Hello,

We make workshop carts and sell them by catalogue to small and medium-sized factories. Customers keep asking for something that moves the carts without a driver. We want a low driverless tug that runs in under a standing cart, couples to it by itself, tows it round a fixed loop and lets go at a station. We expect to sell 120 a year.

A loaded cart weighs 500 kg. It needs about 2% of its weight to keep rolling and 4% to start. We want 45 m/min on the straight and bends of 800 mm radius. Floors are level, but up to 10 mm out of true under any wheel. The coupling must stand 2,600 N, which is what we measure when a standing cart is caught at 0.25 m/s.

The carts exist and won't change. In the middle is a catch plate 10 mm thick with a slot 45 mm wide; its lower face is 240 mm above the floor, and nothing near it hangs lower. Two guide rails, 430 mm apart inside, hang down to 170 mm above the floor and must keep cart and tug in line. Below them, 620 mm is free between the cart's wheels. The tug should be no longer than 1,850 mm and weigh no more than 100 kg.

Customers lay and change the route themselves, without cutting the floor. The tug moves about half the time and must run six hours on a charge. One person should then swap its energy store in five minutes without lifting it. Halls are dry, with dust and some swarf.

At full speed with a full cart, it must stop for an obstacle 0.6 m ahead. It will be sold as a driverless truck under ISO 3691-4. If it breaks down, one person must be able to push it aside with 150 N, with or without power.

Regards,
Product management, workshop carts

# The design

## What the cart leaves us

The catch plate sets the height: everything must pass under 240 mm, and the coupling must then reach through the plate to 250 mm. The guide rails set the body's width, and the cart's wheels set the room for anything that swings out below the rails.

With a tug of about 115 kg, the train weighs 615 kg. It needs 615 × 9.81 × 0.02 = 121 N to run and 241 N to start. The hardest load on the structure is the 2,600 N snatch, high up on the coupling.

For the route I take magnetic tape on the floor. A buried wire needs a cut floor, and navigation by laser needs a view that a tug under a cart doesn't have.

## One swivelling drive, two fixed wheels behind

Two drive wheels fixed in the body could steer by their speed difference. But guide rollers hold the cart in line with the body, so steering must also turn 500 kg of cart. With 420 N of grip and a track of 352 mm, fixed wheels give a turning moment of 210 × 0.352 = 74 N m.

If the pair sits in a unit that swivels, 673 mm ahead of two rigid castors, the same grip gives up to 420 × 0.673 = 283 N m. A single steered wheel would do this too, but needs a steering motor and a slewing bearing. The pair steers itself.

An 800 mm bend asks for a swivel of asin(673/800) = 57°; the unit has ±90°. Its outer wheel then runs on 976 mm, so the tug must slow to about 37 m/min in such a bend.

## Two motors, head to tail

Each gearmotor is 292 mm long. Two in line would take 584 mm across, so they lie side by side, 141 mm ahead of and behind the axle, each driving the wheel at its own shaft end by chain.

The 150 mm wheels must turn at 95 rpm. A 3,000 rpm motor with a 15:1 gearhead and a 13 to 27 tooth chain gives 96 rpm. Starting takes 241 / 2 × 0.075 = 9 N m per wheel; the drive is rated at 11 N m, with a peak of 23 N m. The C45 hubs run on two sealed 6204 bearings each and carry polyurethane rubber tyres cured into grooves in the rim.

## Holding the grip on a bad floor

With castors at both ends, a rigid drive would hang free in a dip. So the unit's 40 mm column turns and slides in an 80 mm long bronze bush, and a spring of 10.2 N/mm presses it down. Compressed by 45 mm, it gives 460 N. With the unit's 25 kg and a friction of 0.6, the grip is (460 + 245) × 0.6 = 420 N. In the deepest dip, 12 mm down, it is about 350 N before bush friction. A 16 mm cross pin lets the unit rock by 3°, so both wheels stay loaded.

A self-locking actuator and a rocker can raise the wheels by 20 mm. Halfway up, this takes 805 N × 35/30 = 940 N before friction. The actuator gives 2,000 N.

## A pin that waits for its slot

A motor that pushes the pin up would stall whenever the slot isn't yet overhead. Here, four springs raise the pin and the motor only pulls it down, by a crank whose roller presses on the pin's foot. If the pin meets plain plate, it waits and snaps in when the slot arrives; a polyurethane ring catches it. The springs pull 52 N raised and 145 N lowered, against 16 N of weight.

The 35 mm pin of hardened shafting rises 45 mm, to 259 mm. Taking the snatch near its top, 61.5 mm above the middle of the upper bush, it bends at 2,600 × 61.5 / 4,209 = 38 MPa. The two bushes are 71 mm apart, and the upper one sees about 7 MPa.

## Carrying the snatch into the frame

The pin's guide is screwed to a 10 mm head, which hangs from a 6 mm plate welded between the rails. The snatch twists this plate with 142 N m, half to each side: about 78 MPa of shear where it meets the rails. The rails are 30 mm square tubes with 2.5 mm walls. They bend at about 71,000 / 2,330 = 30 MPa, slightly more at the cable ports, and also serve as cable ducts.

## Batteries on their sides

Two sealed 12 V, 35 Ah batteries hold 840 Wh. Upright, their tops would reach 205 mm, with the beam over the bay and the leads still to come. On their sides they end at 170 mm, which this sealed type allows. They sit in a tray with four ball-bearing rollers, held by one shoulder screw and connected by one plug.

With that screw out, nothing else would keep the 26 kg tray from rolling out onto someone's feet. So a spring catch in the bay's rear wall holds an 8 mm pin 1 mm in front of the tray's near roller. A hand must draw its knob to let the tray go, and once more when the far roller comes to the pin; the same holds on the way in.

## Stopping, and getting it out of the way

The stop button and the bumper drop a safety relay whose contacts cut all four drives. The scanner acts on a second relay that cuts the wheel drives and closes their brakes, without software in between.

With power, the wheels lift and the tug rolls on its castors. Without it, a lever on each motor frees the brake.

## Wires past the swivel

The unit's three cables drop through the bridge above it and lie in a flat coil round the column, on an acetal tray. The coil winds and unwinds with the swivel. Keyed plugs under the hatch part the unit from the frame.

## Making 120 a year

That number favours cutting and folding over tools. Frame, nose and covers are mostly S235 sheet, laser-cut, folded and welded; their bends have an inside radius equal to the thickness. Bores that must line up are reamed after welding. Shafts, hubs and sleeves are turned. The plug's hood is printed in nylon powder. Motors, actuator, castors, bearings, sensors and switchgear are bought.

## Building and servicing it

The frame is welded and coated first, then takes the bush and rocker. The complete drive unit goes in from below; spring and cap go in from above, and the cap's own long screws take up the preload. The pin unit, tail, nose, lid and deck follow, and the battery tray comes last; its catch is then screwed into the bay's rear wall. The nose lid opens to 115° over the electrics, and the chain guards come off with the wheels in place.

## Against the brief

- **Towing 500 kg at 45 m/min:** met by calculation on the straight. **800 mm bends:** the swivel allows them at reduced speed; to be tested with a full cart, whose middle runs wider, on about 1,090 mm, and so pulls harder.
- **Floor 10 mm out of true:** met for one wheel at a time; the drive follows 12 mm down and 20 mm up, with 15 mm under its guards. Several wheels at once are to be tested, and one of the four castors may then hang clear.
- **Coupling and letting go by itself:** to be tested. Drawing the pin takes up to 2.3 of its motor's rated 3 N m, before friction.
- **2,600 N at the coupling:** pin, bushes, plate and rails hold by the stresses above, as S235 yields at 235 MPa, or 136 MPa in shear; screws and welds are to be tested, the welds for fatigue too.
- **Under the catch plate:** met, 219 of 240 mm with the pin down. **Slot:** met, 35 mm pin. On a level floor it ends 9 mm above the plate; its hold on a floor 10 mm out of true is to be tested. With the plate 10 mm higher, only 4.5 mm of its full diameter is in the slot; if that slips out, the stroke must grow.
- **Between the guide rails:** met, 422 mm over the rollers in 430 mm. **Between the cart's wheels:** met; the drive unit's sensor wing sweeps a 551 mm circle in 620 mm.
- **Length:** met, 1,639 of 1,850 mm.
- **100 kg:** missed. The pieces add up to about 115 kg, despite windows in bulkheads, bay and tray. Lithium iron phosphate batteries would save about 10 kg, at a higher price, and a lighter frame would have to give the rest: does product management want that, or may the tug weigh 115 kg?
- **Route laid by the customer:** met, with magnetic tape on the floor.
- **Six hours:** to be tested. Half-time towing needs about 75 W with losses, and the electrics 25 W: 600 Wh of 840 when new; what age and this current leave of that must be worked out.
- **Battery swap:** to be tested. It needs a trolley, still to be designed, whose top is only 27 mm above the floor. The spring catch holds an unlocked tray in the bay until a hand releases it.
- **Stop within 0.6 m:** to be tested. 173 J / (420 + 120 N) = 0.32 m, plus about 0.1 m of reaction. In the deepest dip the 0.32 m become 0.37 m. Grip on dust has to be measured, and the brakes' torque specified to use it.
- **ISO 3691-4:** not met as specified. The scanner has no safety rating; a rated one must replace it before sale, and cut the wheel drives through two monitored channels, since a single relay that sticks could leave them running. The choice of its fields needs a rated control too: the control board alone makes it, and a fault there could leave the short field for creeping on at 45 m/min. Still to be worked out are the rated scanner's type and its place in the nose, and the rated control with its wiring. The model still has the unrated scanner, its single relay and the board's choice of fields.
- **Pushing aside with 150 N:** to be tested; I estimate 55 N with the brakes freed. With a cart coupled it would take 241 N to start, so the pin must come down first. Without power, that means pressing its foot down against up to 129 N, and nothing in the model holds it there: a latch within reach must be added.
- **Dust and swarf:** sealed wheel bearings and a wiper on the pin; to be tested, as is the life of the coiled cables.
- **120 a year:** the processes suit it; not costed.

design.py (build123d, millimetres) builds the pieces and their assembly, and ends with product, the parts list, where each made piece names the folder of its shop programs. Its other words: bodies: what moves as one, the first standing still; joins: how the copies of a body hold; joints: a tree, each at 0 in the pose drawn; stops: copies that meet at the end of a range; loops: pins that close a linkage; couples: gears, screws, belts and cables; followers: pushed along until they touch; rolls: how it runs on the floor; springs: their two ends; cables: drawn only; order: each copy with the way it comes from, and how far; show: about six seconds of the product at work; along: threaded on before the wire is fixed; yearly: how many are made in a year; spec: the ratings, loads, sizes and flows of such a product; drives: what moves each axis; tolerances: datums, sizes and fits that matter, by piece. Part 1 of 5:

FILE: design.py
"""Low-profile tow AGV. x runs rearward from the swivel axis, y to the far side, z up from the floor."""

import math

from build123d import *


def polar(radius, angle):
    return radius * math.cos(math.radians(angle)), radius * math.sin(math.radians(angle))


# ---------------------------------------------------------------- standard parts
CLEAR = {3: 3.4, 4: 4.5, 5: 5.5, 6: 6.6, 8: 9, 10: 11, 12: 13.5}
CAP_HEAD = {3: 5.5, 4: 7, 5: 8.5, 6: 10, 8: 13}
BUTTON_HEAD = {3: 5.7, 4: 7.6, 5: 9.5, 6: 10.5, 8: 14}
HEXAGON = {6: (10, 4), 8: (13, 5.3), 10: (16, 6.4), 12: (18, 7.5)}  # across flats, height of a bolt's head
SINK = 2.24  # ISO 10642 head, in thread diameters
B6203, B6204, B6205, B51102 = (17, 40, 12), (20, 47, 14), (25, 52, 15), (15, 28, 9)  # bore, outside, width
BEARING_SECTION = 4.3  # from a ball bearing's bore to its inner ring's rim
FOLLOWER_D, FOLLOWER_W, FOLLOWER_COLLAR, FOLLOWER_STUD = 16, 11, 0.6, 16  # cam follower CF6
PITCH, ROLLER_D, LINK_H, CHAIN_INSIDE = 9.525, 6.35, 8.2, 5.8  # roller chain ISO 606 06B-1
BUTTON_HOLE = 22.3  # IEC 60947-5-1 panel hole
GROMMET_HOLE, SMALL_GROMMET_HOLE, LOOM_HOLE, GROMMET_WALL = 18, 12, 28, 1.5
CLINCH = {3: (4.2, 6.3, 1.5), 4: (5.4, 7.9, 2), 5: (6.4, 8.7, 2)}  # self-clinching nut: hole, body, height
CLINCH_HOLE = {d: sizes[0] for d, sizes in CLINCH.items()}
RIVET_NUT_D, RIVET_NUT_HEAD, RIVET_NUT_L = 9, 10, 10  # M6, as set
BUSH = (40, 50, 80)  # oil-free bronze bush: bore F7, outside m6, length
PIN_BUSH, ROCKER_BUSH, EYE_BUSH = (35, 39, 20), (8, 10, 12), (6, 8, 10)  # wrapped plain bushes ISO 3547: shaft, seat H7, length
BUSH_PLAY, BUSH_OVERSIZE = 0.03, 0.05  # of such a bush: its bore as fitted, and its outside before it is pressed in
WIPER = (35, 45, 4)  # wiper ring: bore, outside, length
SHOULDER_D, SHOULDER_HEAD = 8, 13  # shoulder screw ISO 7379 with a thread M6
MOTOR_CABLE_D, SENSOR_CABLE_D = 8.5, 5  # for moving use: 3 x 1.5 mm2 with 7 signal cores and a screen; 5 x 0.34 mm2 with a screen
EDGE_BREAK, FINGER_D = 0.3, 12  # cut edges of the long sheets, which are brushed, and their holes from a finger's width; smaller pieces are tumbled

# ---------------------------------------------------------------- deck and frame
HALF_W, DECK_Z, DECK_T = 200, 215, 4
UNDER_DECK = DECK_Z - DECK_T
DECK_X0, DECK_X1, TONGUE_X, TONGUE_Y = -495, 315, 340, 145
FLANGE_Z, STEP_X, STEP_Z = 180, 203, 192
LEG_Z, LEG_X, LEG_ROOT_X = 117, -455, -440
HATCH_L, HATCH_W, HATCH_R, HATCH_GAP = 488, 180, 8, 1
HATCH_SCREWS = [(x, y) for y in (-79, 79) for x in (-210, 0, 210)]
TAB_W, TAB_L, TAB_T, TAB_EDGE = 24, 30, 6, 10
RAIL, RAIL_WALL, RAIL_R, RAIL_Y = 30, 2.5, 4, 157  # square tube, also the cable duct
RAIL_Z, RAIL_IN = UNDER_DECK - RAIL / 2, RAIL_Y - RAIL / 2
RAIL_PORTS = (-420, -125, 180)  # cable ports
LOOP_X, LOOP_Z, LOOP_T, LOOP_H = -180, 196, 3, 28  # the bracket under the hatch where the drive unit is plugged in
SOCKET_Y, SOCKET_D, SOCKET_COLLAR, SOCKET_BACK = (-4, 24, 52), 16, 3, 22  # near motor, sensors, far motor
LOOM_PLUG, SENSOR_PLUG = (SOCKET_D, 19, 45, 12), (8, 10, 32, 7)  # thread, outside, length, depth of thread
LOOM_PORT = (78, 175)  # the drive unit's cables leave the nose here
DECK_SCREW_X, DECK_SCREW_HOLE = (-264, 146), 7  # M6, coarse series
SIGHT_HOLES, SIGHT_D = [(253, -135), (253, 135)], 20
SMALL_DECK_HOLES, SMALL_DECK_HOLE_D = [(x, y) for x in (271, 292) for y in (-174, 174)], 3
FRONT_BULKHEAD_T, REAR_BULKHEAD_T = 6, 5
RAIL_X0, RAIL_X1 = DECK_X0 + FRONT_BULKHEAD_T, DECK_X1 - REAR_BULKHEAD_T
NOSE_BOLTS = [(way * y, z) for way in (-1, 1) for y, z in ((178, 128), (120, 192))]  # the lower ones close to shelf and side wall
DUCT_D, DUCT_Z = 20, 195
BULKHEAD_Z, POST_Z, FRAME_EARTH_AT = 27, 158, (-64, 96)
BULKHEAD_PORTS = [(-58, 198), (40, 162)]  # battery leads and tail sensors

# ---------------------------------------------------------------- battery bay and tail
BAY_X0, BAY_X1, BAY_Z, BAY_T, BAY_TOP = 346, 602, 22, 5, 180
BAY_X, BAY_FLOOR = (BAY_X0 + BAY_X1) / 2, BAY_Z + BAY_T
CAP_X1, CAP_Y, CAP_T, CAP_Z = 352, 176, 10, 191  # it backs the rails over their whole width
TAIL_X1, TAIL_Z, TAIL_T = 735, 175, 15
TAIL_HOLES = [(620, -88), (620, 88)]
BAR_W, BAR_Z, BAR_X0, BAR_X1, BAR_FILLET = 54, 206, 318, 648, 5
HEEL_X0, HEEL_X1, BAR_LEG_X = 353, 362, 616
BAR_GROOVE, BAR_POCKET, BAR_GROOVE_Z = 10, 42, 200  # cable groove and pocket
BAR_SCREWS = [(333, -17), (333, 17)]
FOOT_X0, FOOT_Y, FOOT_T = 609, 52, 6
FOOT_SCREWS = [(x, y) for x in (620, 637) for y in (-41, 41)]
CROSS_X0, CROSS_X1, CROSS_Y, CROSS_T, CROSS_SKIRT, CROSS_FOOT = 649, 722, 128, 2, 188, 20
CROSS_X = (CROSS_X0 + CROSS_X1) / 2
CROSS_SCREWS = [(CROSS_X + dx, y) for dx in (-28, 28) for y in (-140, 140)]
CART_SENSOR_Y, CART_SENSOR_D = (-81, -42, 90), 18
SENSOR_RAIL, SENSOR_RAIL_PORT = (60, 25, 3, 240), 14  # channel: width, height, wall, length
REAR_X, REAR_Y, REAR_D, REAR_W, REAR_HOLES = 673, 148, 105, 34, (83, 50)
REAR_SCREWS = [(REAR_X + i * REAR_HOLES[0] / 2, s * REAR_Y + j * REAR_HOLES[1] / 2) for s in (-1, 1) for i in (-1, 1) for j in (-1, 1)]
REAR_PLATE, REAR_PLATE_T = (112, 72), 4
GUIDE_ROLLERS, GUIDE_POST_H = [(674, -185), (674, 185)], 6

# ---------------------------------------------------------------- battery tray
TRAY_L, TRAY_Y, TRAY_Z, TRAY_RIM, TRAY_T, CHEEK_T = 206, 183, 34, 136, 2, 4
TRAY_ROLLER_Y, TRAY_ROLLER_Z = 160, BAY_FLOOR + B6203[1] / 2
TRAY_GUIDE_W, TRAY_GUIDE_Z, TRAY_GUIDE_H, TRAY_GUIDE_T = 19, 82, 60, 2
RAMP, RAMP_ANGLE, RAMP_LAND = 6, 20, 14  # the guides' lead-in
BATTERY, BATTERY_Y, PAD_T = (195, 165, 130), 83, 4  # case U1, on its side
TRAY_WINDOW = (135, 120)
BATTERY_Z = TRAY_Z + TRAY_T + PAD_T
BATTERY_TOP = BATTERY_Z + BATTERY[2]
TERMINAL_X, TERMINAL_Z, TERMINAL_SINK = 68, BATTERY[2] - 24, 12
BATTERY_BLOCK, STAY_BLOCK_X = (25, 20, 15), 25
TRAY_STOP_X, TRAY_STOP_Z = 82, 85  # the batteries' blocks and the bay's buffers lie in one line, close to the cheeks
TRAY_BUFFER, EAR_GAP = (25, 10, 6), 6  # across, high, stud; the tray's 3.2 J at 0.5 m/s press the pair in by 3, half the gap behind the ear
STAY, STAY_Y, STAY_Z = (20, 12), -98, 190
CATCH_D, CATCH_PIN_D, CATCH_TRAVEL, CATCH_END, CATCH_HEX, CATCH_KNOB = 16, 8, 8, 2, (19, 8), (28, 20)  # its barrel ends 2 inside the bay, clear of the rollers' bushes
CATCH_AT = (-TRAY_ROLLER_Y - B6203[1] / 2 - CATCH_PIN_D / 2 - 1, TRAY_ROLLER_Z)  # the pin stands 1 in front of the tray's near roller
TRAY_FRONT_T, EAR_X0, EAR_X1, EAR_ROOT_X, EAR_BOLT = 4, 318, 353, 408, (329, 170)
TRAY_FACE = -TRAY_Y - TRAY_FRONT_T
PLUG, PLUG_NOSE, PLUG_HOLES, PLUG_POLES = (37, 48, 16), 15, (19, 13.5), 16  # 50 A two-pole plug; holes apart, and from the joint; leads apart
PLUG_X, PLUG_Y, PLUG_Z = 335, -120.5, CAP_Z + PLUG[2] / 2  # the joint lies under the deck
PLUG_BACK, SOCKET_END = (PLUG_Y + way * (PLUG[1] - PLUG_NOSE / 2) for way in (-1, 1))
LEAD_D, LEAD_BEND = 6, 20
HOOD_Y, HOOD_WALL, HOOD_SCREW_Y = -194, 3, -167  # the leads turn rearward inside the plug's hood
PLUG_HANDLE_T, PLUG_SINK, PLUG_PULL = 3, 3, 110
BAIL_X, BAIL_Z, BAIL_W, BAIL_H, BAIL_D = 468, 96, 102, 52, 6

# ---------------------------------------------------------------- nose
NOSE_T, NOSE_Z, LID_Z = 2, 44, 213
LEDGE_X, LEDGE_Z, FRONT_X, BROW_Z, BROW_X, HINGE_X = -876, 82, -785, 188, -732, -530
SLOPE = math.degrees(math.atan2(LID_Z - BROW_Z, BROW_X - FRONT_X))
HINGE_Y, HINGE_L, HINGE_LEAF, HINGE_T, KNUCKLE_R, HINGE_HOLES = 113, 50, 22, 2, 3, (13, 18)
LID_SCREW_Y, LID_SCREW_X, LEDGE_SCREW_X = HALF_W - NOSE_T - TAB_L + TAB_EDGE, -703, -861
LID_OPEN, GAS_SPRING_Y, GAS_EYE = 115, 178, (16, 9)  # the lid's gas spring; its eyes across and wide
GAS_ENDS = [(-735, NOSE_Z + NOSE_T + TAB_L - TAB_EDGE), (-590, LID_Z - NOSE_T - TAB_L + TAB_EDGE)]  # on the floor and under the lid
GAS_ROD_D, GAS_TUBE_D, GAS_TUBE_END, GAS_PISTON_T = 6, 15, 30, 6
WINDOW_AT, WINDOW, WINDOW_FRAME, PANE, WINDOW_SCREWS = (-661, 43), (50, 60), (70, 88), (60, 72), (50, 101)
PANEL, PANEL_T, PANEL_SCREWS = (42, 232), 2, (28, 220)
KEY_Y, KEY_D = (-48, -26, -4, 18, 40), 12
DISPLAY_Y, DISPLAY = -86, (20, 36)
METER_Y = 80
STOP_AT, RESET_AT, KEY_SWITCH_AT = (118, 165), (-168, 118), (-105, 152)
SCANNER_Z, SCANNER_H, SCANNER_W, SCANNER_L, SCANNER_HOLES = 118, 68, 66, 83, (44, 40)
LAMP_AT, LAMP_D, LAMP_H, LAMP_BASE_H = (-823, -158), 30, 125, 52
PULL_X, PULL_Y, PULL_H, PULL_D, PULL_FOOT = -843, (-186, -122), 38, 8, (15, 3)
BUMPER, BUMPER_Z, BUMPER_SCREW_Y, BUMPER_PLATE_T = (28, 33), 62.5, (-160, 0, 160), 3
CASTOR_X, CASTOR_Y, CASTOR_D, CASTOR_W, CASTOR_TRAIL, SHELF_Z = -585, 120, 75, 25, 28, 100
SHELF_X, SHELF_T, WELL_D = -662, 3, 142
EARTH_BOLT_AT = (-172, 56)
STANDOFFS, STANDOFF_H = [(x, y) for x in (-642, -542) for y in (-156, 156)], 20  # ahead of the hinges' flange
GEAR_X0, GEAR_X1, GEAR_Y, GEAR_T = -740, -508, 166, 1.5  # electrical plate
GEAR_Z = SHELF_Z + SHELF_T + STANDOFF_H + GEAR_T
BOARD_AT, BOARD, BOARD_T, BOARD_HOLES, BOARD_LIFT = (-670, 55), (130, 110), 1.6, (120, 100), 10
BOARD_PLUGS = {"supply": (-44, -47), "relay": (-26, -47), "tower": (-10, -47), "panel": (13, -47), "scanner": (41, -47),
               "pin motor": (-42, 47), "lift": (-22, 47), "sounder": (-6, 47), "pin down": (7, 47), "pin up": (21, 47), "drive unit": (40, 47),
               "far driver": (57, 32), "near driver": (57, 17), "swivel": (57, -8), "cart": (57, -23), "bridges": (-57, 9)}
DRIVERS, DRIVER, DRIVER_HOLES = [(-555, -74), (-555, 74)], (80, 143, 33), 135
CONTACTOR_AT, FUSE_AT, DIN_AT, SOUNDER_AT = (-640, -120), (-715, -125), (-670, -44), (-690, 140)
CONTACTOR_HOLES, FUSE_HOLES, DIN_HOLES, SOUNDER_HOLES = 56, 66, 104, 40
RELAY_X, SMALL_FUSE_X, TERMINAL_BLOCK_X, *BRANCH_FUSE_X = (DIN_AT[0] + dx for dx in (-28, -12.4, 16, 44.4, 52.8))
SAFETY_AT, SAFETY_RELAY, SAFETY_HOLES, DIN_H = (-757, 54), (22.5, 99, 114.5), 34, 7.5  # on a rail of its own on the nose's floor
TIE_BASES = [(x, y) for x in (-708, -575) for y in (-95, -9, 104)]  # under the lid
LACING_X, LACING_W, LACING_T, LACING_LIFT = -571, 14, 4, 50  # the bar over the drivers to which the lid's leads are tied
LACING_Z, LACING_POSTS = GEAR_Z + LACING_LIFT, STANDOFFS[2:]
BUMPER_PORT_Y, BUMPER_PORT_D = 80, 8

# ---------------------------------------------------------------- drive unit
WHEEL_D, RIM_D, TYRE_Y0, TYRE_Y1, HUB_Y1 = 150, 98, 156, 196, 198
RIM_GROOVES, RIM_GROOVE = (7, 17, 27), (6, 1.5)  # from the tyre's inner face; width and depth
AXLE_Z = WHEEL_D / 2
HOUSING_X, HOUSING_Y, HOUSING_Z0, HOUSING_Z1, HOUSING_T = 228, 100, 20, 130, 3
SIDE_Y, SIDE_T, SIDE_X1 = 92, 6, 88
SIDE_OUT = SIDE_Y + SIDE_T
MOTOR_X, MOTOR_Z, MOTOR_D, MOTOR_L, MOTOR_CAP_L = 141, 79, 92, 292, 7
GEARHEAD, GEARHEAD_L, GEARHEAD_PCD, GEARHEAD_PILOT, SHAFT_D, SHAFT_L, KEY = 90, 80, 104, 40, 15, 38, 5  # 90 mm gearhead face
GEARHEAD_BOLTS = [(i * GEARHEAD_PCD / 8 ** 0.5, j * GEARHEAD_PCD / 8 ** 0.5) for i in (-1, 1) for j in (-1, 1)]
TENSION = 6  # length of the motor's slots
SMALL_TEETH, LARGE_TEETH, LINKS, CHAIN_Y, SPROCKET_T = 13, 27, 50, 122, 5  # the chain runs between the motor's screws
HUB_Y0, HUB_PILOT, HUB_BOSS, HUB_PCD, HUB_RECESS, HUB_BORE = CHAIN_Y - SPROCKET_T / 2, 54, 72, 63, 78, 41
INNER_BEARING_Y, OUTER_BEARING_Y, BEARING_FLOAT = 120, 176, 1  # the inner bearing stops on the spacer, short of its shoulder
AXLE_FLANGE, AXLE_FLANGE_T, AXLE_PCD, AXLE_NECK = 56, 10, 42, 26
GUARD_X0, GUARD_SEAM, GUARD_X1, GUARD_Y, GUARD_Z0, GUARD_T, GUARD_SLOT = -190, -77, 62, 152, 15, 2, 80
GUARD_SCREWS, GUARD_LAP = [(-93, 63), (-93, 93)], 4
GUARD_POST, GUARD_POST_Z = 10, 73  # its square stem passes 22 under the chain's upper run, which sags 18 when it is worn out
BLANK_AT, BLANK_HOLE, BLANK_D = (-150, 78), 58, 66
READER_X, READER_D, READER_Z0, READER_Z1 = -156, 36, 70, 115
READER_BRACKET, READER_BRACKET_Z, READER_SCREWS, READER_HOLE_Z = (38, 88, 8), 21, [(-164.5, 32), (-147.5, 32)], (80, 100)
SENSOR_X, SENSOR_Z, BRACKET_T, BRACKET_SCREWS = -252, 97, 4, [(-70, 114), (70, 114)]
WING_ANGLE, WING_L, WING_Z, WING_SCREWS = 33, 116, 66, [(16, 31), (84, 31)]
TAPE_SENSOR, TAPE_SCREWS, TAPE_PORT_Z = (17, 180, 50), [(-60, 50), (60, 50)], 58
JUNCTION, JUNCTION_Y, JUNCTION_Z, JUNCTION_HOLES = (32, 90, 46), -40, 89, 60
JUNCTION_PORTS = [(z, depth) for z in (-10, 10) for depth in (9, 23)]  # on its far end
SIDE_PORT, SIDE_SCREW = (-208, 58), (-199, 96)
STRAP_LUG, STRAP_BOLT = (21, 25, 122), (240, 55)  # width, lower and upper edge
MOTOR_COVER_SCREW, BRAKE_RING = 244, (205, 220)  # from the mounting face
RELEASE_D, RELEASE_STEM, RELEASE_H, RELEASE_L, RELEASE_TURN = 14, 8, 54, 45, 90  # the brake's hand release, on top of that ring

# ---------------------------------------------------------------- swivel, suspension and lift, all
COLUMN_D, COLUMN_Z0, COLUMN_BORE, COLUMN_FLOOR, COLUMN_THREAD, COLUMN_RELIEF = 40, 25, 29, 58, (36, 1), 2
ROCK_Z, ROCK_PIN_D, WEB_X, WEB_T, WEB_TOP, KEEL_Z, WEB_PORT = 45, 16, 20.5, 6, 59, 24, (72, 38)
FLOAT, LIFT, SWIVEL, ROCK = 12, 20, 90, 3
BRIDGE_Z, BRIDGE_T, BRIDGE_X, BRIDGE_NOSE, BRIDGE_HORN = 168, 8, 55, -98, 73
BRIDGE_UNDER = BRIDGE_Z - BRIDGE_T
HANGER_T, HANGER_H = 6, 36
SLEEVE_D, SLEEVE_Z0, SLEEVE_FLANGE, SLEEVE_FLANGE_T, SLEEVE_FLAT = 58, 82, 100, 10, 32
SLEEVE_SCREWS = [polar(40, a) for a in (70, 150, 210, 290)]
DISC_T, DISC_Z, DISC_HOLES = 6, BRIDGE_Z + FLOAT, [(-27, 0), (27, 0)]
MODULE, BACKLASH, DISC_TEETH, PINION_TEETH = 1.5, 0.1, 76, 18
ENCODER_ANGLE, ENCODER_D, ENCODER_L, ENCODER_THREAD, ENCODER_SHAFT, ENCODER_FLAT = 192.5, 22, 25, (10, 0.75), 6, 2.5
ENCODER_AT = polar(MODULE * (DISC_TEETH + PINION_TEETH) / 2, ENCODER_ANGLE)
PINION_Z0, PINION_W, PINION_HUB, PINION_HUB_L = BRIDGE_Z + 1, 35, 14, 6  # as wide as the disc's travel
SPRING_CAP, SPRING_CAP_T, SPRING_CAP_Z = (106, 128), 4, DISC_Z + DISC_T + LIFT
POSTS, POST_D, POST_SPIGOT, POST_THREAD_L = [(x, y) for x in (-44, 44) for y in (-54, 54)], 14, 10, 10
GUIDE_FLANGE_T = 2
SPRING_D, SPRING_WIRE, SPRING_COILS, SPRING_FREE = 27, 4, 21, 173  # 10.2 N/mm: 460 N on the wheels, 335 N in the deepest dip, 665 N lifted
SPRING_Z0, SPRING_Z1 = COLUMN_FLOOR + B51102[2], SPRING_CAP_Z - GUIDE_FLANGE_T - B51102[2]
PEG_R, PEG_ANGLE, PEG_D, PEG_L, SWIVEL_OPENING, COLUMN_OPENING = 70, 35, 16, 50, 88, 58
PEGS, STOP_ANGLE, STOP_PAD = [polar(PEG_R, 180 + way * PEG_ANGLE) for way in (-1, 1)], 180 - PEG_ANGLE - SWIVEL, (24, 15, 5)
BUFFER_BORE, BUFFER_D, BUFFER_L = 15.5, 22, 45  # stretched 3% onto its peg
LOOM_R, LOOM_ANGLE, COIL_R = 75, 167.5, 42  # where the loom comes down through the bridge, and the radius of its innermost coil
LOOM_AT = polar(LOOM_R, LOOM_ANGLE)
LOOM_TRAY_D, LOOM_TRAY_BORE, LOOM_TRAY_T, LOOM_TRAY_SCREWS = 170, 64, 3, (2 * WEB_X + WEB_T, 152)
ROCKER_AT, ROCKER_T, ROCKER_BOSS, ROCKER_PIN_L = (81, 166), 10, 21, 50
ROCKER_HUB_D, ROCKER_HUB_COLLAR, ROCKER_HUB_L = 14, 16, 36  # a bush at each end takes the overhung roller's moment, at 11 MPa
ROCKER_ROLLER, ROCKER_EYE = (43, DISC_Z - FOLLOWER_D / 2), (76, 196)
LUG_Y, LUG_T, LUG_X0, LUG_R = ROCKER_HUB_L / 2 + 0.5, 6, 58, 9
ANCHOR_X, ACTUATOR_D, ACTUATOR_X, ROD_D, CLEVIS_PIN_D, CLEVIS_HOLE = 294, 25, 128, 20, 6, 6.1
ACTUATOR_STROKE = (-9.5, 17.4)

# ---------------------------------------------------------------- tow pin
PIN_X, PIN_D, PIN_TOP, PIN_CHAMFER, PIN_CROWN, STROKE = -327, 35, 214, 3, 1.5, 45
PIN_UNDERSIZE = 0.04  # f7, 34.950 to 34.975, in bushes of 34.990 to 35.085
PIN_OPENING, PIN_BOLTS = 84, [(x, y) for x in (-40, 40) for y in (-40, 40)]
PIN_FLANGE, PIN_FLANGE_T, PIN_FLANGE_PCD, PIN_RECESS_D = 82, 10, 67, 11
PIN_GUIDE_D, PIN_GUIDE_BORE, PIN_GUIDE_L = 48, 36, 95  # two plain bushes, 71 apart, take the pin's moment
PIN_GUIDE_SCREWS = [(i * PIN_FLANGE_PCD / 8 ** 0.5, j * PIN_FLANGE_PCD / 8 ** 0.5) for i in (-1, 1) for j in (-1, 1)]
PIN_PLATE_Z, PIN_PLATE_T, PIN_PLATE_L = 197, 6, 112
HEAD_T, HEAD_X, NEAR_CHEEK_Y, FAR_CHEEK_Y, PIN_CHEEK_T = 10, 52, -86, 52, 5
HEAD_Z = PIN_PLATE_Z - HEAD_T
NEAR_CHEEK_X, NEAR_CHEEK_Z, CHEEK_SCREW = (-43, 33), 46, (26, 58)
CRANK_X, CRANK_Z, CRANK_Y, CRANK_T, CRANK_SHAFT, CRANK_FLAT = -8, 75.5, -32, 10, 8, 3  # from the pin's axis
WORM_BOX, WORM_BELOW, WORM_HOLES = (40, 32, 58), 20, [(x, z) for x in (-14, 14) for z in (-9, 31)]  # 5840 worm gearbox
SHAFT_DISC_D, SHAFT_DISC_T, SHAFT_DISC_Y = 37, 8, -89
CRANK_THROW = 25  # at top centre the roller stands clear of the raised foot, beyond the buffer's travel
PIN_FOOT_T, PIN_FOOT_Z = 8, CRANK_Z - CRANK_THROW - FOLLOWER_D / 2
STOP_POST_Y, SHOULDER_L, PIN_SPRING_X, PIN_SPRING_Y, EYE_H = 38, 70, 38, 10, 12
PIN_BUFFER = (8.5, 20, 15)  # bore, across, high; it catches the pin that snaps up into a cart's catch plate
STOP_POST_D, STOP_COLLAR_T, STOP_POST_Z = 14, 4, PIN_FOOT_Z + STROKE + PIN_BUFFER[2]
PIN_SPRINGS = [(i * PIN_SPRING_X, j * PIN_SPRING_Y) for i in (-1, 1) for j in (-1, 1)]
PIN_SPRING_D, PIN_SPRING_WIRE, PIN_SPRING_COILS, PIN_SPRING_FREE = 17, 1.5, 27, 58  # half loops, no initial tension; each pulls 13 N raised and 36 N lowered
PIN_SPRING_Z0, PIN_SPRING_Z1 = PIN_FOOT_Z + EYE_H - 4, HEAD_Z - EYE_H + 4
PIN_SWITCH_Z = [PIN_FOOT_Z - PIN_FOOT_T / 2 + rise for rise in (0, STROKE)]

X, Y, Z = Vector(1, 0, 0), Vector(0, 1, 0), Vector(0, 0, 1)
CUT = Mode.SUBTRACT
UPWARD = (Align.CENTER, Align.CENTER, Align.MIN)
DOWNWARD = (Align.CENTER, Align.CENTER, Align.MAX)


# ================================================================ sketch planes and features
def level(z):
    """The plane (x, y) at a height; it faces up."""
    return Plane.XY.offset(z)


def under(z):
    """The plane (x, y) at a height, for what comes from below; use flipped() on its points."""
    return Plane((0, 0, z), x_dir=X, z_dir=-Z)


def flipped(points):
    return [(x, -y) for x, y in points]


def side(y):
    """The plane (x, z) at y; it faces the near side."""
    return Plane.XZ.offset(-y)


def across(x):
    """The plane (y, z) at x; it faces the tail."""
    return Plane.YZ.offset(x)


def at(point, axis=Z, toward=None):
    """The place of a piece whose own z points along axis, and whose own x points along toward."""
    return Plane(point, x_dir=toward or (Y if abs(Vector(axis).X) > 0.9 else X), z_dir=axis).location


def outline(corners, plane=Plane.XY):
    """A sketch through corners (u, v) or (u, v, radius)."""
    area = sum(a[0] * b[1] - b[0] * a[1] for a, b in zip(corners, corners[1:] + corners[:1]))
    with BuildSketch(plane) as sketch:
        Polygon(*[c[:2] for c in corners][:: 1 if area > 0 else -1], align=None)
        for u, v, radius in (c for c in corners if len(c) > 2 and c[2]):
            fillet(sketch.vertices().sort_by_distance((u, v, 0))[0], radius)
    return sketch.sketch


def oblong(u0, u1, v0, v1, radius=0, plane=Plane.XY):
    return outline([(u0, v0, radius), (u1, v0, radius), (u1, v1, radius), (u0, v1, radius)], plane)


def centred(size, radius=0, plane=Plane.XY, centre=(0, 0)):
    return oblong(centre[0] - size[0] / 2, centre[0] + size[0] / 2, centre[1] - size[1] / 2, centre[1] + size[1] / 2, radius, plane)


def mirrored(half):
    """Corners with v > 0, completed by their mirror images."""
    return half + [(c[0], -c[1], *c[2:]) for c in reversed(half)]


def grid(size, centre=(0, 0)):
    """The four corners of a hole pattern."""
    return [(centre[0] + i * size[0] / 2, centre[1] + j * size[1] / 2) for i in (-1, 1) for j in (-1, 1)]


def circle_of(diameter, count, start=45):
    return [(diameter / 2 * math.cos(a), diameter / 2 * math.sin(a)) for a in (math.radians(start + 360 * k / count) for k in range(count))]


def folded(path, t, plane, radius=None):
    """The section of sheet t thick that lies to the left of path; its bends have the inside radius t."""
    points, radius = [Vector(p) for p in path], radius or t
    ways = [(b - a).normalized() for a, b in zip(points, points[1:])]
    face, back = [], []
    for k, p in enumerate(points):
        before, after = ways[max(k - 1, 0)], ways[min(k, len(ways) - 1)]
        q = p + Z.cross(before + after) * (t / (1 + before.dot(after)))
        turn = before.cross(after).Z
        radii = (0, 0) if abs(turn) < 1e-6 else (radius + t, radius) if turn > 0 else (radius, radius + t)
        face.append((p.X, p.Y, radii[0]))
        back.append((q.X, q.Y, radii[1]))
    return outline(face + back[::-1], plane)


def turned(profile):
    """The half section (radius, z) of a round piece."""
    return outline(profile, Plane.XZ)


def holes(plane, points, d, depth, sink=0, tip=False):
    """Holes that go in from plane, countersunk to sink across; a blind one may end in the drill's tip."""
    with Locations(plane), Locations(*points):
        Cylinder(d / 2, depth, align=DOWNWARD, mode=CUT)
        if sink:
            Cone(d / 2, sink / 2, (sink - d) / 2, align=DOWNWARD, mode=CUT)
        if tip:
            with Locations((0, 0, -depth)):
                Cone(0, d / 2, 0.3 * d, align=DOWNWARD, mode=CUT)


def bosses(plane, points, d, height):
    with Locations(plane), Locations(*points):
        Cylinder(d / 2, height, align=UPWARD)


def block(x0, x1, y0, y1, z0, z1, mode=Mode.ADD):
    with Locations((x0, y0, z0)):
        Box(x1 - x0, y1 - y0, z1 - z0, align=Align.MIN, mode=mode)


def break_edges(sheet, size):
    """Chamfers the cut edges on both faces of a flat or folded sheet."""
    if not size:
        return
    left, rims = sheet.faces().sort_by(SortBy.AREA), []
    for _ in range(2):
        skin = [left.pop()]
        for face in skin:
            for edge in face.edges():
                beside, middle = next(f for f in sheet.faces() if f != face and edge in f.edges()), edge @ 0.5
                angle = face.normal_at(middle).get_angle(beside.normal_at(middle))
                if angle < 1 and beside in left:
                    skin.append(left.pop(left.index(beside)))
                elif angle > 89 and not (edge.is_closed and 2 * edge.radius < FINGER_D):
                    rims.append(edge)
    chamfer(rims, size)


def hexagon(flats, plane):
    with BuildSketch(plane) as sketch:
        RegularPolygon(flats / 2, 6, major_radius=False)
    return sketch.sketch


def tube_section(d, bore, length, edge=0.5):
    """The half section of a tube on z = 0 with all edges broken."""
    r, b = d / 2, bore / 2
    return turned([(b + edge, 0), (r - edge, 0), (r, edge), (r, length - edge), (r - edge, length), (b + edge, length), (b, length - edge), (b, edge)])


def pitch_radius(teeth):
    return PITCH / 2 / math.sin(math.pi / teeth)


def sprocket_teeth(teeth, plane=Plane.XY):
    """The outline of an 06B sprocket, with a roller seat on its x axis."""
    seat, radius, step = ROLLER_D / 2 + 0.08, pitch_radius(teeth), 360 / teeth
    first, second = Vector(radius, 0), Vector(radius, 0).rotate(Axis.Z, step)
    chord, outward = (second - first).normalized(), (first + second).normalized()
    flank = lambda centre, way, angle: centre + (way * math.cos(math.radians(angle)) + outward * math.sin(math.radians(angle))) * (PITCH - seat)
    rise, fall = [flank(second, -chord, a) for a in (0, 14, 28)], [flank(first, chord, a) for a in (28, 14, 0)]
    with BuildSketch(plane) as sketch:
        with BuildLine():
            for k in range(teeth):
                spun = lambda points: [p.rotate(Axis.Z, k * step) for p in points]
                ThreePointArc(*spun([fall[-1].rotate(Axis.Z, -step), first - X * seat, rise[0]]))
                ThreePointArc(*spun(rise))
                Line(*spun([rise[-1], fall[0]]))
                ThreePointArc(*spun(fall))
        make_face()
    return sketch.sketch


def spur_teeth(teeth):
    """The outline of a 20 degree involute gear, with a tooth on its x axis."""
    pitch = MODULE * teeth / 2
    base, root, tip = pitch * math.cos(math.radians(20)), pitch - 1.25 * MODULE, pitch + MODULE
    involute = lambda r: math.tan(math.acos(base / r)) - math.acos(base / r) if r > base else 0
    half = lambda r: math.degrees((math.pi * MODULE / 2 - BACKLASH) / 2 / pitch + involute(pitch) - involute(r))
    foot, step = max(base, root), 360 / teeth
    with BuildSketch() as sketch:
        with BuildLine():
            for k in range(teeth):
                flank = lambda way, *radii: [polar(r, k * step + way * half(r)) for r in radii]
                for way in (-1, 1):
                    ThreePointArc(*flank(way, foot, pitch, tip))
                    if foot > root:
                        Line(*flank(way, root, foot))
                ThreePointArc(*flank(-1, tip), *flank(0, tip), *flank(1, tip))
                ThreePointArc(*flank(1, root), polar(root, (k + 0.5) * step), polar(root, (k + 1) * step - half(root)))
        make_face()
    return sketch.sketch


# ================================================================ frame weldment
def make_rail():
    """Origin on the tube's axis, level with the swivel axis."""
    with BuildPart() as rail:
        extrude(centred((RAIL, RAIL), RAIL_R, across(RAIL_X0)), RAIL_X1 - RAIL_X0)
        extrude(centred((RAIL - 2 * RAIL_WALL,) * 2, RAIL_R - RAIL_WALL, across(RAIL_X0)), RAIL_X1 - RAIL_X0, mode=CUT)
        holes(level(RAIL / 2), [(x, 0) for x in DECK_SCREW_X], RIVET_NUT_D, RAIL_WALL, sink=RIVET_NUT_HEAD)
        holes(side(-RAIL / 2), [(x, 0) for x in RAIL_PORTS], GROMMET_HOLE, RAIL)
    return rail.part


def make_front_bulkhead(edge=EDGE_BREAK):
    y, face = HALF_W - DECK_T - 1, across(FRONT_BULKHEAD_T)
    with BuildPart() as bulkhead:
        extrude(oblong(-y, y, LEG_Z, UNDER_DECK, 5, across(0)), FRONT_BULKHEAD_T)
        extrude(oblong(-102, 102, LEG_Z + 18, UNDER_DECK - 18, 15, across(0)), FRONT_BULKHEAD_T, mode=CUT)
        holes(face, [(-RAIL_Y, DUCT_Z), (RAIL_Y, DUCT_Z)], DUCT_D, FRONT_BULKHEAD_T)
        holes(face, NOSE_BOLTS, 6, FRONT_BULKHEAD_T)
        break_edges(bulkhead, edge)
    return bulkhead.part


def make_rear_bulkhead(edge=EDGE_BREAK):
    """A channel whose two flanges are the posts beside the battery bay; its upper part ends short of their bends."""
    t, reach, y = REAR_BULKHEAD_T, BAY_X0 - RAIL_X1, HALF_W - 2 * REAR_BULKHEAD_T - 1
    with BuildPart() as bulkhead:
        extrude(folded([(reach, HALF_W), (0, HALF_W), (0, -HALF_W), (reach, -HALF_W)], t, level(BULKHEAD_Z)), POST_Z - BULKHEAD_Z)
        extrude(outline([(-y, POST_Z), (y, POST_Z), (y, UNDER_DECK, 4), (-y, UNDER_DECK, 4)], across(0)), t)
        extrude(outline([(-50, 142, 12), (-50, 112, 12), (45, 45, 15), (165, 45, 15), (165, 142, 15)], across(0)), t, mode=CUT)  # window
        holes(across(t), [FRAME_EARTH_AT], 5, t)
        holes(across(t), BULKHEAD_PORTS, GROMMET_HOLE, t)
        break_edges(bulkhead, edge)
    return bulkhead.part


def make_bulkhead_cap(edge=EDGE_BREAK):
    with BuildPart() as cap:
        extrude(oblong(DECK_X1, CAP_X1, -CAP_Y, CAP_Y, 1), -CAP_T)
        extrude(centred((8, 30), 2, centre=(DECK_X1, BULKHEAD_PORTS[0][0])), -CAP_T, mode=CUT)
        holes(level(0), BAR_SCREWS, 8, CAP_T)
        holes(level(0), [(BAR_SCREWS[0][0], 0)], SMALL_GROMMET_HOLE, CAP_T)
        holes(level(0), plug_screws(1), 3, CAP_T)
        break_edges(cap, edge)
    return cap.part


def plug_screws(way):
    """The screws of the plug's handle (way -1) and of the frame's socket (way 1)."""
    return [(PLUG_X + i * PLUG_HOLES[0] / 2, PLUG_Y + way * PLUG_HOLES[1]) for i in (-1, 1)]


def make_lock_block():
    """Takes the bolt that locks the tray; origin on that bolt."""
    x, z = EAR_BOLT
    with BuildPart() as lock:
        extrude(oblong(DECK_X1 - x, BAY_X0 - x, -28, CAP_Z - CAP_T - z, 1), -CAP_T)
        holes(level(0), [(0, 0)], 6, CAP_T)
    return lock.part


def make_cradle(edge=EDGE_BREAK):
    """The battery bay: a U that is open at both sides."""
    front_top = CAP_Z - CAP_T
    with BuildPart() as cradle:
        extrude(folded([(BAY_X0, front_top), (BAY_X0, BAY_Z), (BAY_X1, BAY_Z), (BAY_X1, BAY_TOP)], BAY_T, side(HALF_W)), 2 * HALF_W)
        for way in (-1, 1):
            extrude(oblong(way * CAP_Y, way * HALF_W, POST_Z, front_top, 0, across(BAY_X0)), BAY_T, mode=CUT)
            # windows under, ahead of and behind the tray
            extrude(oblong(BAY_X - 85, BAY_X + 85, way * 15, way * 155, 20, level(BAY_Z)), BAY_T, mode=CUT)
        extrude(oblong(-82, 122, BAY_Z + 35, POST_Z - 20, 20, across(BAY_X1)), -BAY_T, mode=CUT)
        extrude(oblong(-125, 125, BAY_Z + 40, POST_Z - 5, 20, across(BAY_X0)), BAY_T, mode=CUT)
        extrude(oblong(-BAR_W / 2 - 2, BAR_W / 2 + 2, TAIL_Z, BAY_TOP, 0, across(BAY_X1)), -BAY_T, mode=CUT)
        holes(across(BAY_X1), [CATCH_AT], CATCH_D, BAY_T)
        break_edges(cradle, edge)
    return cradle.part


def make_tray_guide():
    """Stands on edge on the bay's wall; its ramp faces the entry and leads the tray into line."""
    t, foot, run = TRAY_GUIDE_T, TRAY_GUIDE_W - RAMP, RAMP / math.tan(math.radians(RAMP_ANGLE))
    with BuildPart() as guide:
        extrude(folded([(0, 0), (foot, 0), (TRAY_GUIDE_W, run), (TRAY_GUIDE_W, run + RAMP_LAND)], t, level(0)), TRAY_GUIDE_H / 2, both=True)
    return guide.part


def make_buffer_lug():
    """Stands out from the bay's wall at its far end; origin on the buffer's stud"""
    root = BAY_X - BAY_X0 - BAY_T - TRAY_STOP_X
    with BuildPart() as lug:
        extrude(outline(mirrored([(-14, 10, 8), (root, 40)])), BAY_T)
        holes(level(BAY_T), [(0, 0)], 6, BAY_T)
    return lug.part


def make_tail_plate(edge=EDGE_BREAK):
    with BuildPart() as plate:
        extrude(outline(mirrored([(BAY_X1, HALF_W), (TAIL_X1, HALF_W, 2)])), -TAIL_T)
        extrude(centred((48, 226), 12, centre=(CROSS_X, 0)), -TAIL_T, mode=CUT)  # room for the cart sensors
        for d, points in ((8, REAR_SCREWS + FOOT_SCREWS + TAIL_HOLES), (10, GUIDE_ROLLERS)):
            holes(level(0), points, d, TAIL_T, sink=d + 2 * EDGE_BREAK)
            holes(under(-TAIL_T), flipped(points), d, TAIL_T, sink=d + 2 * EDGE_BREAK)
        holes(level(0), CROSS_SCREWS, 5, TAIL_T)
        break_edges(plate, edge)
    return plate.part


def make_sensor_rail():
    """A channel under the crossbar; origin in the middle of its back, the legs point to +z."""
    width, height, wall, length = SENSOR_RAIL
    with BuildPart() as rail:
        block(-length / 2, length / 2, -width / 2, width / 2, 0, height)
        block(-length / 2, length / 2, wall - width / 2, width / 2 - wall, wall, height, CUT)
        holes(level(wall), [(y, 0) for y in CART_SENSOR_Y], CART_SENSOR_D, wall)
        holes(side(-width / 2), [(0, SENSOR_RAIL_PORT)], SMALL_GROMMET_HOLE, wall)
    return rail.part


def make_pin_plate():
    """Takes the towing force from the pin's guide into the rails."""
    waist = 40
    with BuildPart() as plate:
        extrude(outline(mirrored([(-PIN_PLATE_L / 2, 60, 20), (-waist, RAIL_IN), (waist, RAIL_IN), (PIN_PLATE_L / 2, 60, 20)])), PIN_PLATE_T)
        holes(level(PIN_PLATE_T), [(0, 0)], PIN_FLANGE + 1, PIN_PLATE_T)
        holes(level(PIN_PLATE_T), PIN_BOLTS, CLEAR[8], PIN_PLATE_T)
    return plate.part


def make_bridge():
    """Carries the pivot sleeve, the spring cap, the lift's rocker and the swivel's sensor."""
    lug = LUG_Y + LUG_T
    half = [(BRIDGE_NOSE, 40, 20), (-BRIDGE_X, RAIL_IN, 6), (BRIDGE_X, RAIL_IN, 6), (BRIDGE_HORN, 60, 20), (BRIDGE_HORN, lug),
            (LUG_X0, lug), (LUG_X0, LUG_Y), (0, LUG_Y)]
    with BuildPart() as bridge:
        extrude(outline(mirrored(half)), -BRIDGE_T)
        holes(level(0), [(0, 0)], SLEEVE_D + 0.4, BRIDGE_T)
        holes(level(0), [(0, -100), (0, 100)], 54, BRIDGE_T)
        holes(level(0), SLEEVE_SCREWS, 6, BRIDGE_T)
        holes(level(0), POSTS, POST_SPIGOT + 0.3, BRIDGE_T)
        holes(level(0), PEGS, CLEAR[8], BRIDGE_T)
        holes(level(0), [ENCODER_AT], ENCODER_THREAD[0], BRIDGE_T)
        holes(level(0), [LOOM_AT], LOOM_HOLE, BRIDGE_T)
    return bridge.part


def make_hanger():
    with BuildPart() as hanger:
        extrude(outline([(-BRIDGE_X + 5, 0), (BRIDGE_X - 5, 0), (BRIDGE_X - 5, HANGER_H, 5), (-BRIDGE_X + 5, HANGER_H, 5)]), HANGER_T)
    return hanger.part


def make_rocker_lug():
    """Origin on the rocker's pivot."""
    with BuildPart() as lug:
        extrude(outline(mirrored([(LUG_X0 - ROCKER_AT[0], LUG_R, 1), (LUG_R + 1, LUG_R, 8)])), LUG_T / 2, both=True)
        holes(level(LUG_T / 2), [(0, 0)], SHOULDER_D, LUG_T, sink=SHOULDER_D + 1)
    return lug.part


def make_loop_bracket():
    """Spans the rails, and carries the three sockets of the drive unit's loom."""
    with BuildPart() as bracket:
        extrude(centred((2 * RAIL_IN, LOOP_H), 2), -LOOP_T)
        holes(level(0), [(y, 0) for y in SOCKET_Y], SOCKET_D + 0.3, LOOP_T)
    return bracket.part


def make_anchor_lug():
    """Origin on the actuator's rear pin."""
    with BuildPart() as lug:
        extrude(outline(mirrored([(-9, 7, 6), (RAIL_X1 - ANCHOR_X, 14)])), 4, both=True)
        holes(level(4), [(0, 0)], CLEVIS_HOLE, 8)
    return lug.part


# ================================================================ deck and tail
def make_deck(edge=EDGE_BREAK):
    flange_cut = [(LEG_X, LEG_Z), (LEG_ROOT_X, FLANGE_Z), (STEP_X, FLANGE_Z), (STEP_X, STEP_Z), (DECK_X1, STEP_Z), (DECK_X1, LEG_Z)]
    top = level(DECK_Z)
    with BuildPart() as deck:
        extrude(folded([(HALF_W, LEG_Z), (HALF_W, DECK_Z), (-HALF_W, DECK_Z), (-HALF_W, LEG_Z)], DECK_T, across(DECK_X0)), DECK_X1 - DECK_X0)
        extrude(outline(flange_cut, side(0)), HALF_W, both=True, mode=CUT)
        extrude(outline(mirrored([(DECK_X1, TONGUE_Y), (TONGUE_X, TONGUE_Y, 2)]), top), -DECK_T)
        extrude(centred((HATCH_L, HATCH_W), HATCH_R, top), -DECK_T, mode=CUT)
        holes(top, [(PIN_X, 0)], PIN_OPENING, DECK_T)
        holes(top, [(PIN_X + x, y) for x, y in PIN_BOLTS], 17, DECK_T)
        holes(top, SIGHT_HOLES, SIGHT_D, DECK_T)
        holes(top, [(x, y) for x in DECK_SCREW_X for y in (-RAIL_Y, RAIL_Y)], DECK_SCREW_HOLE, DECK_T, sink=6 * SINK)
        holes(top, SMALL_DECK_HOLES, SMALL_DECK_HOLE_D, DECK_T)
        break_edges(deck, edge)
    return deck.part


def make_hatch(edge=EDGE_BREAK):
    with BuildPart() as hatch:
        extrude(centred((HATCH_L - 2 * HATCH_GAP, HATCH_W - 2 * HATCH_GAP), HATCH_R - HATCH_GAP), -DECK_T)
        holes(level(0), HATCH_SCREWS, DECK_SCREW_HOLE, DECK_T, sink=6 * SINK)
        break_edges(hatch, edge)
    return hatch.part


def make_tab():
    """A tapped tab for the hatch, the lid and its gas spring; it is welded at its +x end."""
    with BuildPart() as tab:
        extrude(outline(mirrored([(-TAB_EDGE, TAB_W / 2, 5), (TAB_L - TAB_EDGE, TAB_W / 2)])), -TAB_T)
        holes(level(0), [(0, 0)], 6, TAB_T)
    return tab.part


def make_tie_bar():
    """Closes the battery bay from the bulkhead to the tail."""
    leg_z = TAIL_Z + FOOT_T
    profile = [(BAR_X0, BAR_Z), (BAR_X0, CAP_Z), (HEEL_X0, CAP_Z), (HEEL_X0, leg_z), (HEEL_X1, leg_z), (HEEL_X1, CAP_Z, BAR_FILLET),
               (BAR_LEG_X, CAP_Z, BAR_FILLET), (BAR_LEG_X, leg_z), (BAR_X1, leg_z), (BAR_X1, BAR_Z)]
    with BuildPart() as bar:
        extrude(outline(profile, side(0)), BAR_W / 2, both=True)
        chamfer(bar.edges().group_by(Axis.Z)[-1], EDGE_BREAK)
        block(BAR_X0, BAR_X1, -BAR_GROOVE / 2, BAR_GROOVE / 2, leg_z, BAR_GROOVE_Z, CUT)
        extrude(oblong(HEEL_X1 + 12, BAR_LEG_X - 12, -BAR_POCKET / 2, BAR_POCKET / 2, 9, level(BAR_GROOVE_Z)), leg_z - BAR_GROOVE_Z, mode=CUT)
        holes(level(BAR_Z), BAR_SCREWS, CLEAR[8], BAR_Z - CAP_Z)
        holes(level(BAR_Z), BAR_SCREWS, 15, 5)
    return bar.part


def make_bar_foot():
    with BuildPart() as foot:
        extrude(oblong(FOOT_X0, BAR_X1, -FOOT_Y, FOOT_Y, 4), FOOT_T)
        holes(level(FOOT_T), FOOT_SCREWS, CLEAR[8], FOOT_T)
    return foot.part

def make_crossbar(edge=EDGE_BREAK):
    """The raised cover over the cart sensors; origin on the tail plate, under its middle."""
    t, x, top, skirt = CROSS_T, (CROSS_X1 - CROSS_X0) / 2, BAR_Z - TAIL_Z, CROSS_SKIRT - TAIL_Z
    toe, relief = CROSS_Y + CROSS_FOOT, 2 * t + 0.5
    with BuildPart() as bar:
        extrude(folded([(toe, t), (CROSS_Y, t), (CROSS_Y, top), (-CROSS_Y, top), (-CROSS_Y, t), (-toe, t)], t, across(0)), x, both=True)
        for way in (-1, 1):
            extrude(oblong(way * (x - relief), way * x, top - relief, top, 0, side(0)), CROSS_Y, both=True, mode=CUT)
        extrude(folded([(x, skirt), (x, top), (-x, top), (-x, skirt)], t, side(0)), CROSS_Y - relief, both=True)
        holes(level(top), [(0, y) for y in CART_SENSOR_Y], CART_SENSOR_D + 1, t)
        holes(level(t), [(u - CROSS_X, v) for u, v in CROSS_SCREWS], CLEAR[5], t)
        break_edges(bar, edge)
    return bar.part


def make_roller_post():
    """Seats a 6205 bearing as a guide roller."""
    bore, seat, top = CLEAR[10] / 2, B6205[0] / 2, GUIDE_POST_H + B6205[2] - 0.3
    with BuildPart() as post:
        revolve(turned([(bore, 0), (15.5, 0), (16, 0.5), (16, GUIDE_POST_H), (seat, GUIDE_POST_H), (seat, top - 1), (seat - 1, top), (bore, top)]))
    return post.part


# ================================================================ battery tray
def make_tray_pan(edge=EDGE_BREAK):
    """Floor and far wall of the tray."""
    with BuildPart() as pan:
        extrude(folded([(-TRAY_Y, TRAY_Z), (TRAY_Y, TRAY_Z), (TRAY_Y, TRAY_RIM)], TRAY_T, across(0)), TRAY_L / 2 - CHEEK_T, both=True)
        for way in (-1, 1):  # windows
            extrude(centred(TRAY_WINDOW, 20, level(TRAY_Z), (0, way * BATTERY_Y)), TRAY_T, mode=CUT)
        break_edges(pan, edge)
    return pan.part


def tray_cheek(way, edge):
    """The front cheek (way -1) or the rear cheek (way 1); origin in its middle plane. The rollers' screws are countersunk in its inner face."""
    shoulder, lug = 160, STAY_Z + STAY[1] / 2 + 2
    profile = [(-TRAY_Y, TRAY_Z), (TRAY_Y, TRAY_Z, 4), (TRAY_Y, shoulder, 3), (STAY_Y + 35, shoulder, 10), (STAY_Y + 14, lug, 4),
               (STAY_Y - 14, lug, 4), (STAY_Y - 50, shoulder, 10), (-TRAY_Y, TRAY_RIM)]
    inner = Plane((-way * CHEEK_T / 2, 0, 0), x_dir=-Y * way, z_dir=-X * way)
    with BuildPart() as cheek:
        extrude(outline(profile, across(0)), CHEEK_T / 2, both=True)
        for end in (-1, 1):  # windows
            extrude(oblong(end * 12, end * 135, TRAY_Z + 22, TRAY_Z + 75, 15, across(0)), CHEEK_T, both=True, mode=CUT)
        holes(inner, [(-TRAY_ROLLER_Y, TRAY_ROLLER_Z), (TRAY_ROLLER_Y, TRAY_ROLLER_Z)], CLEAR[5], CHEEK_T, sink=5 * SINK)
        holes(across(CHEEK_T / 2), [(STAY_Y, STAY_Z)], CLEAR[6], CHEEK_T)
        break_edges(cheek, edge)
    return cheek.part


def make_front_cheek(edge=EDGE_BREAK):
    return tray_cheek(-1, edge)


def make_rear_cheek(edge=EDGE_BREAK):
    return tray_cheek(1, edge)


def make_tray_front():
    """The tray's near wall. The locking bolt's head bears on its slanted ear, and keeps the tray against the bay's buffers."""
    x0, x1, top, low, face = BAY_X - TRAY_L / 2, BAY_X + TRAY_L / 2, CAP_Z - CAP_T, POST_Z + 2, side(-TRAY_Y)
    profile = [(EAR_X0, top, 3), (EAR_X0, low, 3), (EAR_X1, low, 5), (x0, TRAY_RIM - 12, 20), (x0, TRAY_Z, 2), (x1, TRAY_Z, 2), (x1, TRAY_RIM, 2),
               (EAR_ROOT_X + 4, TRAY_RIM, 3), (EAR_ROOT_X, TRAY_RIM + 9, 3), (EAR_X1 - 2, top, 8)]
    with BuildPart() as front:
        extrude(outline(profile, face), TRAY_FRONT_T)
        holes(side(TRAY_FACE), [EAR_BOLT], SHOULDER_D + 2, TRAY_FRONT_T)
    return front.part


HOOD_SCREWS = [(x, HOOD_SCREW_Y) for x, y in plug_screws(-1)]


def make_plug_handle():
    """Pulls the battery plug, to charge the batteries or to take the tray out."""
    with BuildPart() as handle:
        extrude(outline([(319, -191, 5), (430, -191, 5), (430, -88, 8), (376, -88, 5), (376, -149, 4), (319, -149, 2)]), PLUG_HANDLE_T)
        extrude(oblong(PLUG_X - 14, PLUG_X + 14, PLUG_BACK, PLUG_Y - PLUG_NOSE / 2 - 1, 4), PLUG_HANDLE_T)  # tongue under the deck
        extrude(oblong(386, 420, -176, -102, 4), PLUG_HANDLE_T, mode=CUT)
        holes(level(PLUG_HANDLE_T), plug_screws(-1) + HOOD_SCREWS, 3, PLUG_HANDLE_T)
    return handle.part


def make_plug_hood():
    """Covers the leads where they leave the plug's back, and keeps their bend inside the vehicle's side; z = 0 under the handle."""
    x0, x1, t = PLUG_X - PLUG[0] / 2, PLUG_X + PLUG[0] / 2, HOOD_WALL
    with BuildPart() as hood:
        extrude(oblong(x0, x1, HOOD_Y, PLUG_BACK - 0.5, 2), 1 - PLUG[2])
        extrude(oblong(x0 + t, x1 + t, HOOD_Y + t, PLUG_BACK + t, 3, level(-t)), -PLUG[2], mode=CUT)
        holes(level(0), HOOD_SCREWS, CLEAR[3], t)
    return hood.part


def make_tray_stay():
    """Ties the cheeks together over the near battery."""
    half = TRAY_L / 2 - CHEEK_T
    with BuildPart() as bar:
        extrude(centred(STAY, 0, across(0)), half, both=True)
        for way in (-1, 1):
            holes(Plane((way * half, 0, 0), z_dir=X * way), [(0, 0)], 6, 18, tip=True)
    return bar.part


def make_battery_pad():
    with BuildPart() as pad:
        extrude(centred((BATTERY[0], 2 * BATTERY_Y + BATTERY[1]), 5), PAD_T)
        for way in (-1, 1):
            extrude(centred(TRAY_WINDOW, 20, centre=(0, way * BATTERY_Y)), PAD_T, mode=CUT)
    return pad.part


def make_battery_block():
    """Two under the stay hold the near battery down, clear of the leads; four on the tray's walls keep both in place."""
    with BuildPart() as part:
        extrude(centred(BATTERY_BLOCK[:2], 2), BATTERY_BLOCK[2])
    return part.part


def make_roller_bush():
    """Seats a 6203 bearing as a tray roller, and is the nut of its screw; z = 0 under its flange."""
    seat, end = B6203[0] / 2, 0.2 - B6203[2]
    with BuildPart() as bush:
        revolve(turned([(0, end), (seat - 0.5, end), (seat, end + 0.5), (seat, 0), (11.5, 0), (11.5, 1.5), (11, 2), (0, 2)]))
        holes(level(2), [(0, 0)], 5, 2 - end)
    return bush.part


# ================================================================ nose
LID_PATH = [(HINGE_X - 1, LID_Z), (BROW_X, LID_Z), (FRONT_X, BROW_Z), (FRONT_X, LEDGE_Z), (LEDGE_X, LEDGE_Z)]
ON_SLOPE = Plane(((FRONT_X + BROW_X) / 2, 0, (BROW_Z + LID_Z) / 2), x_dir=X.rotate(Axis.Y, -SLOPE), z_dir=Z.rotate(Axis.Y, -SLOPE))
SCANNER_SCREWS = grid(SCANNER_HOLES, (0, SCANNER_Z + SCANNER_H / 2))


def hinge_screws(way):
    """The screws of the lid's leaves (way -1) and of the fixed leaves (way 1)."""
    return [(HINGE_X + way * HINGE_HOLES[0], s * HINGE_Y + j * HINGE_HOLES[1]) for s in (-1, 1) for j in (-1, 1)]


def make_nose_tub(edge=EDGE_BREAK):
    t = NOSE_T
    brow = (FRONT_X + t, BROW_Z - t * math.tan(math.radians(45 - SLOPE / 2)), 4)
    crown = (BROW_X + t * math.tan(math.radians(SLOPE / 2)), LID_Z - t, 4)
    lid_room = [(LEDGE_X, LEDGE_Z - t), (FRONT_X + t, LEDGE_Z - t), brow, crown, (HINGE_X, LID_Z - t), (HINGE_X, LID_Z), (LEDGE_X, LID_Z)]
    with BuildPart() as tub:
        extrude(folded([(-HALF_W, LID_Z), (-HALF_W, NOSE_Z), (HALF_W, NOSE_Z), (HALF_W, LID_Z)], t, across(LEDGE_X)), DECK_X0 - LEDGE_X)
        extrude(outline(lid_room, side(0)), HALF_W, both=True, mode=CUT)
        holes(level(NOSE_Z + t), [(CASTOR_X, -CASTOR_Y), (CASTOR_X, CASTOR_Y)], WELL_D, t)
        holes(level(NOSE_Z + t), pair(SAFETY_AT, SAFETY_HOLES, True), CLINCH_HOLE[4], t)
        holes(side(HALF_W - t), GAS_ENDS, SHOULDER_HEAD + 1, t)  # for the screws of the gas spring
        break_edges(tub, edge)
    return tub.part


def make_nose_wall(edge=EDGE_BREAK):
    """The nose's rear wall; its top flange carries the hinges."""
    t, y, floor = NOSE_T, HALF_W - NOSE_T, NOSE_Z + NOSE_T
    with BuildPart() as wall:
        extrude(folded([(DECK_X0, floor), (DECK_X0, LID_Z), (HINGE_X, LID_Z)], t, side(0)), y, both=True)
        for way in (-1, 1):
            extrude(outline([(way * y, floor), (way * (y - 3), floor), (way * y, floor + 3)], across(DECK_X0)), -t, mode=CUT)
        holes(across(DECK_X0), NOSE_BOLTS, 7.5, t)
        holes(across(DECK_X0), [(-RAIL_Y, DUCT_Z), (RAIL_Y, DUCT_Z)], DUCT_D, t)
        holes(across(DECK_X0), [LOOM_PORT], LOOM_HOLE, t)
        holes(across(DECK_X0), [EARTH_BOLT_AT], CLEAR[6], t)
        holes(level(LID_Z), hinge_screws(1), CLINCH_HOLE[4], t)
        break_edges(wall, edge)
    return wall.part


def make_castor_shelf(edge=EDGE_BREAK):
    top = SHELF_Z + SHELF_T
    with BuildPart() as shelf:
        extrude(folded([(DECK_X0 - NOSE_T, top), (SHELF_X, top), (SHELF_X, top - 28)], SHELF_T, side(0)), HALF_W - NOSE_T, both=True)
        extrude(centred((100, 130), 20, level(top), (CASTOR_X + 3, 0)), -SHELF_T, mode=CUT)
        holes(level(top), [(CASTOR_X, -CASTOR_Y), (CASTOR_X, CASTOR_Y)], 12.5, SHELF_T)
        holes(level(top), STANDOFFS, CLINCH_HOLE[5], SHELF_T)
        break_edges(shelf, edge)
    return shelf.part


def make_bumper_plate(edge=EDGE_BREAK):
    y, z0, z1 = HALF_W - NOSE_T, NOSE_Z + NOSE_T, LEDGE_Z - NOSE_T
    with BuildPart() as plate:
        extrude(outline([(-y, z0, 3), (y, z0, 3), (y, z1), (-y, z1)], across(0)), BUMPER_PLATE_T)
        holes(across(BUMPER_PLATE_T), [(v, BUMPER_Z) for v in BUMPER_SCREW_Y], CLEAR[5], BUMPER_PLATE_T)
        holes(across(BUMPER_PLATE_T), [(BUMPER_PORT_Y, BUMPER_Z)], BUMPER_PORT_D, BUMPER_PLATE_T)
        break_edges(plate, edge)
    return plate.part
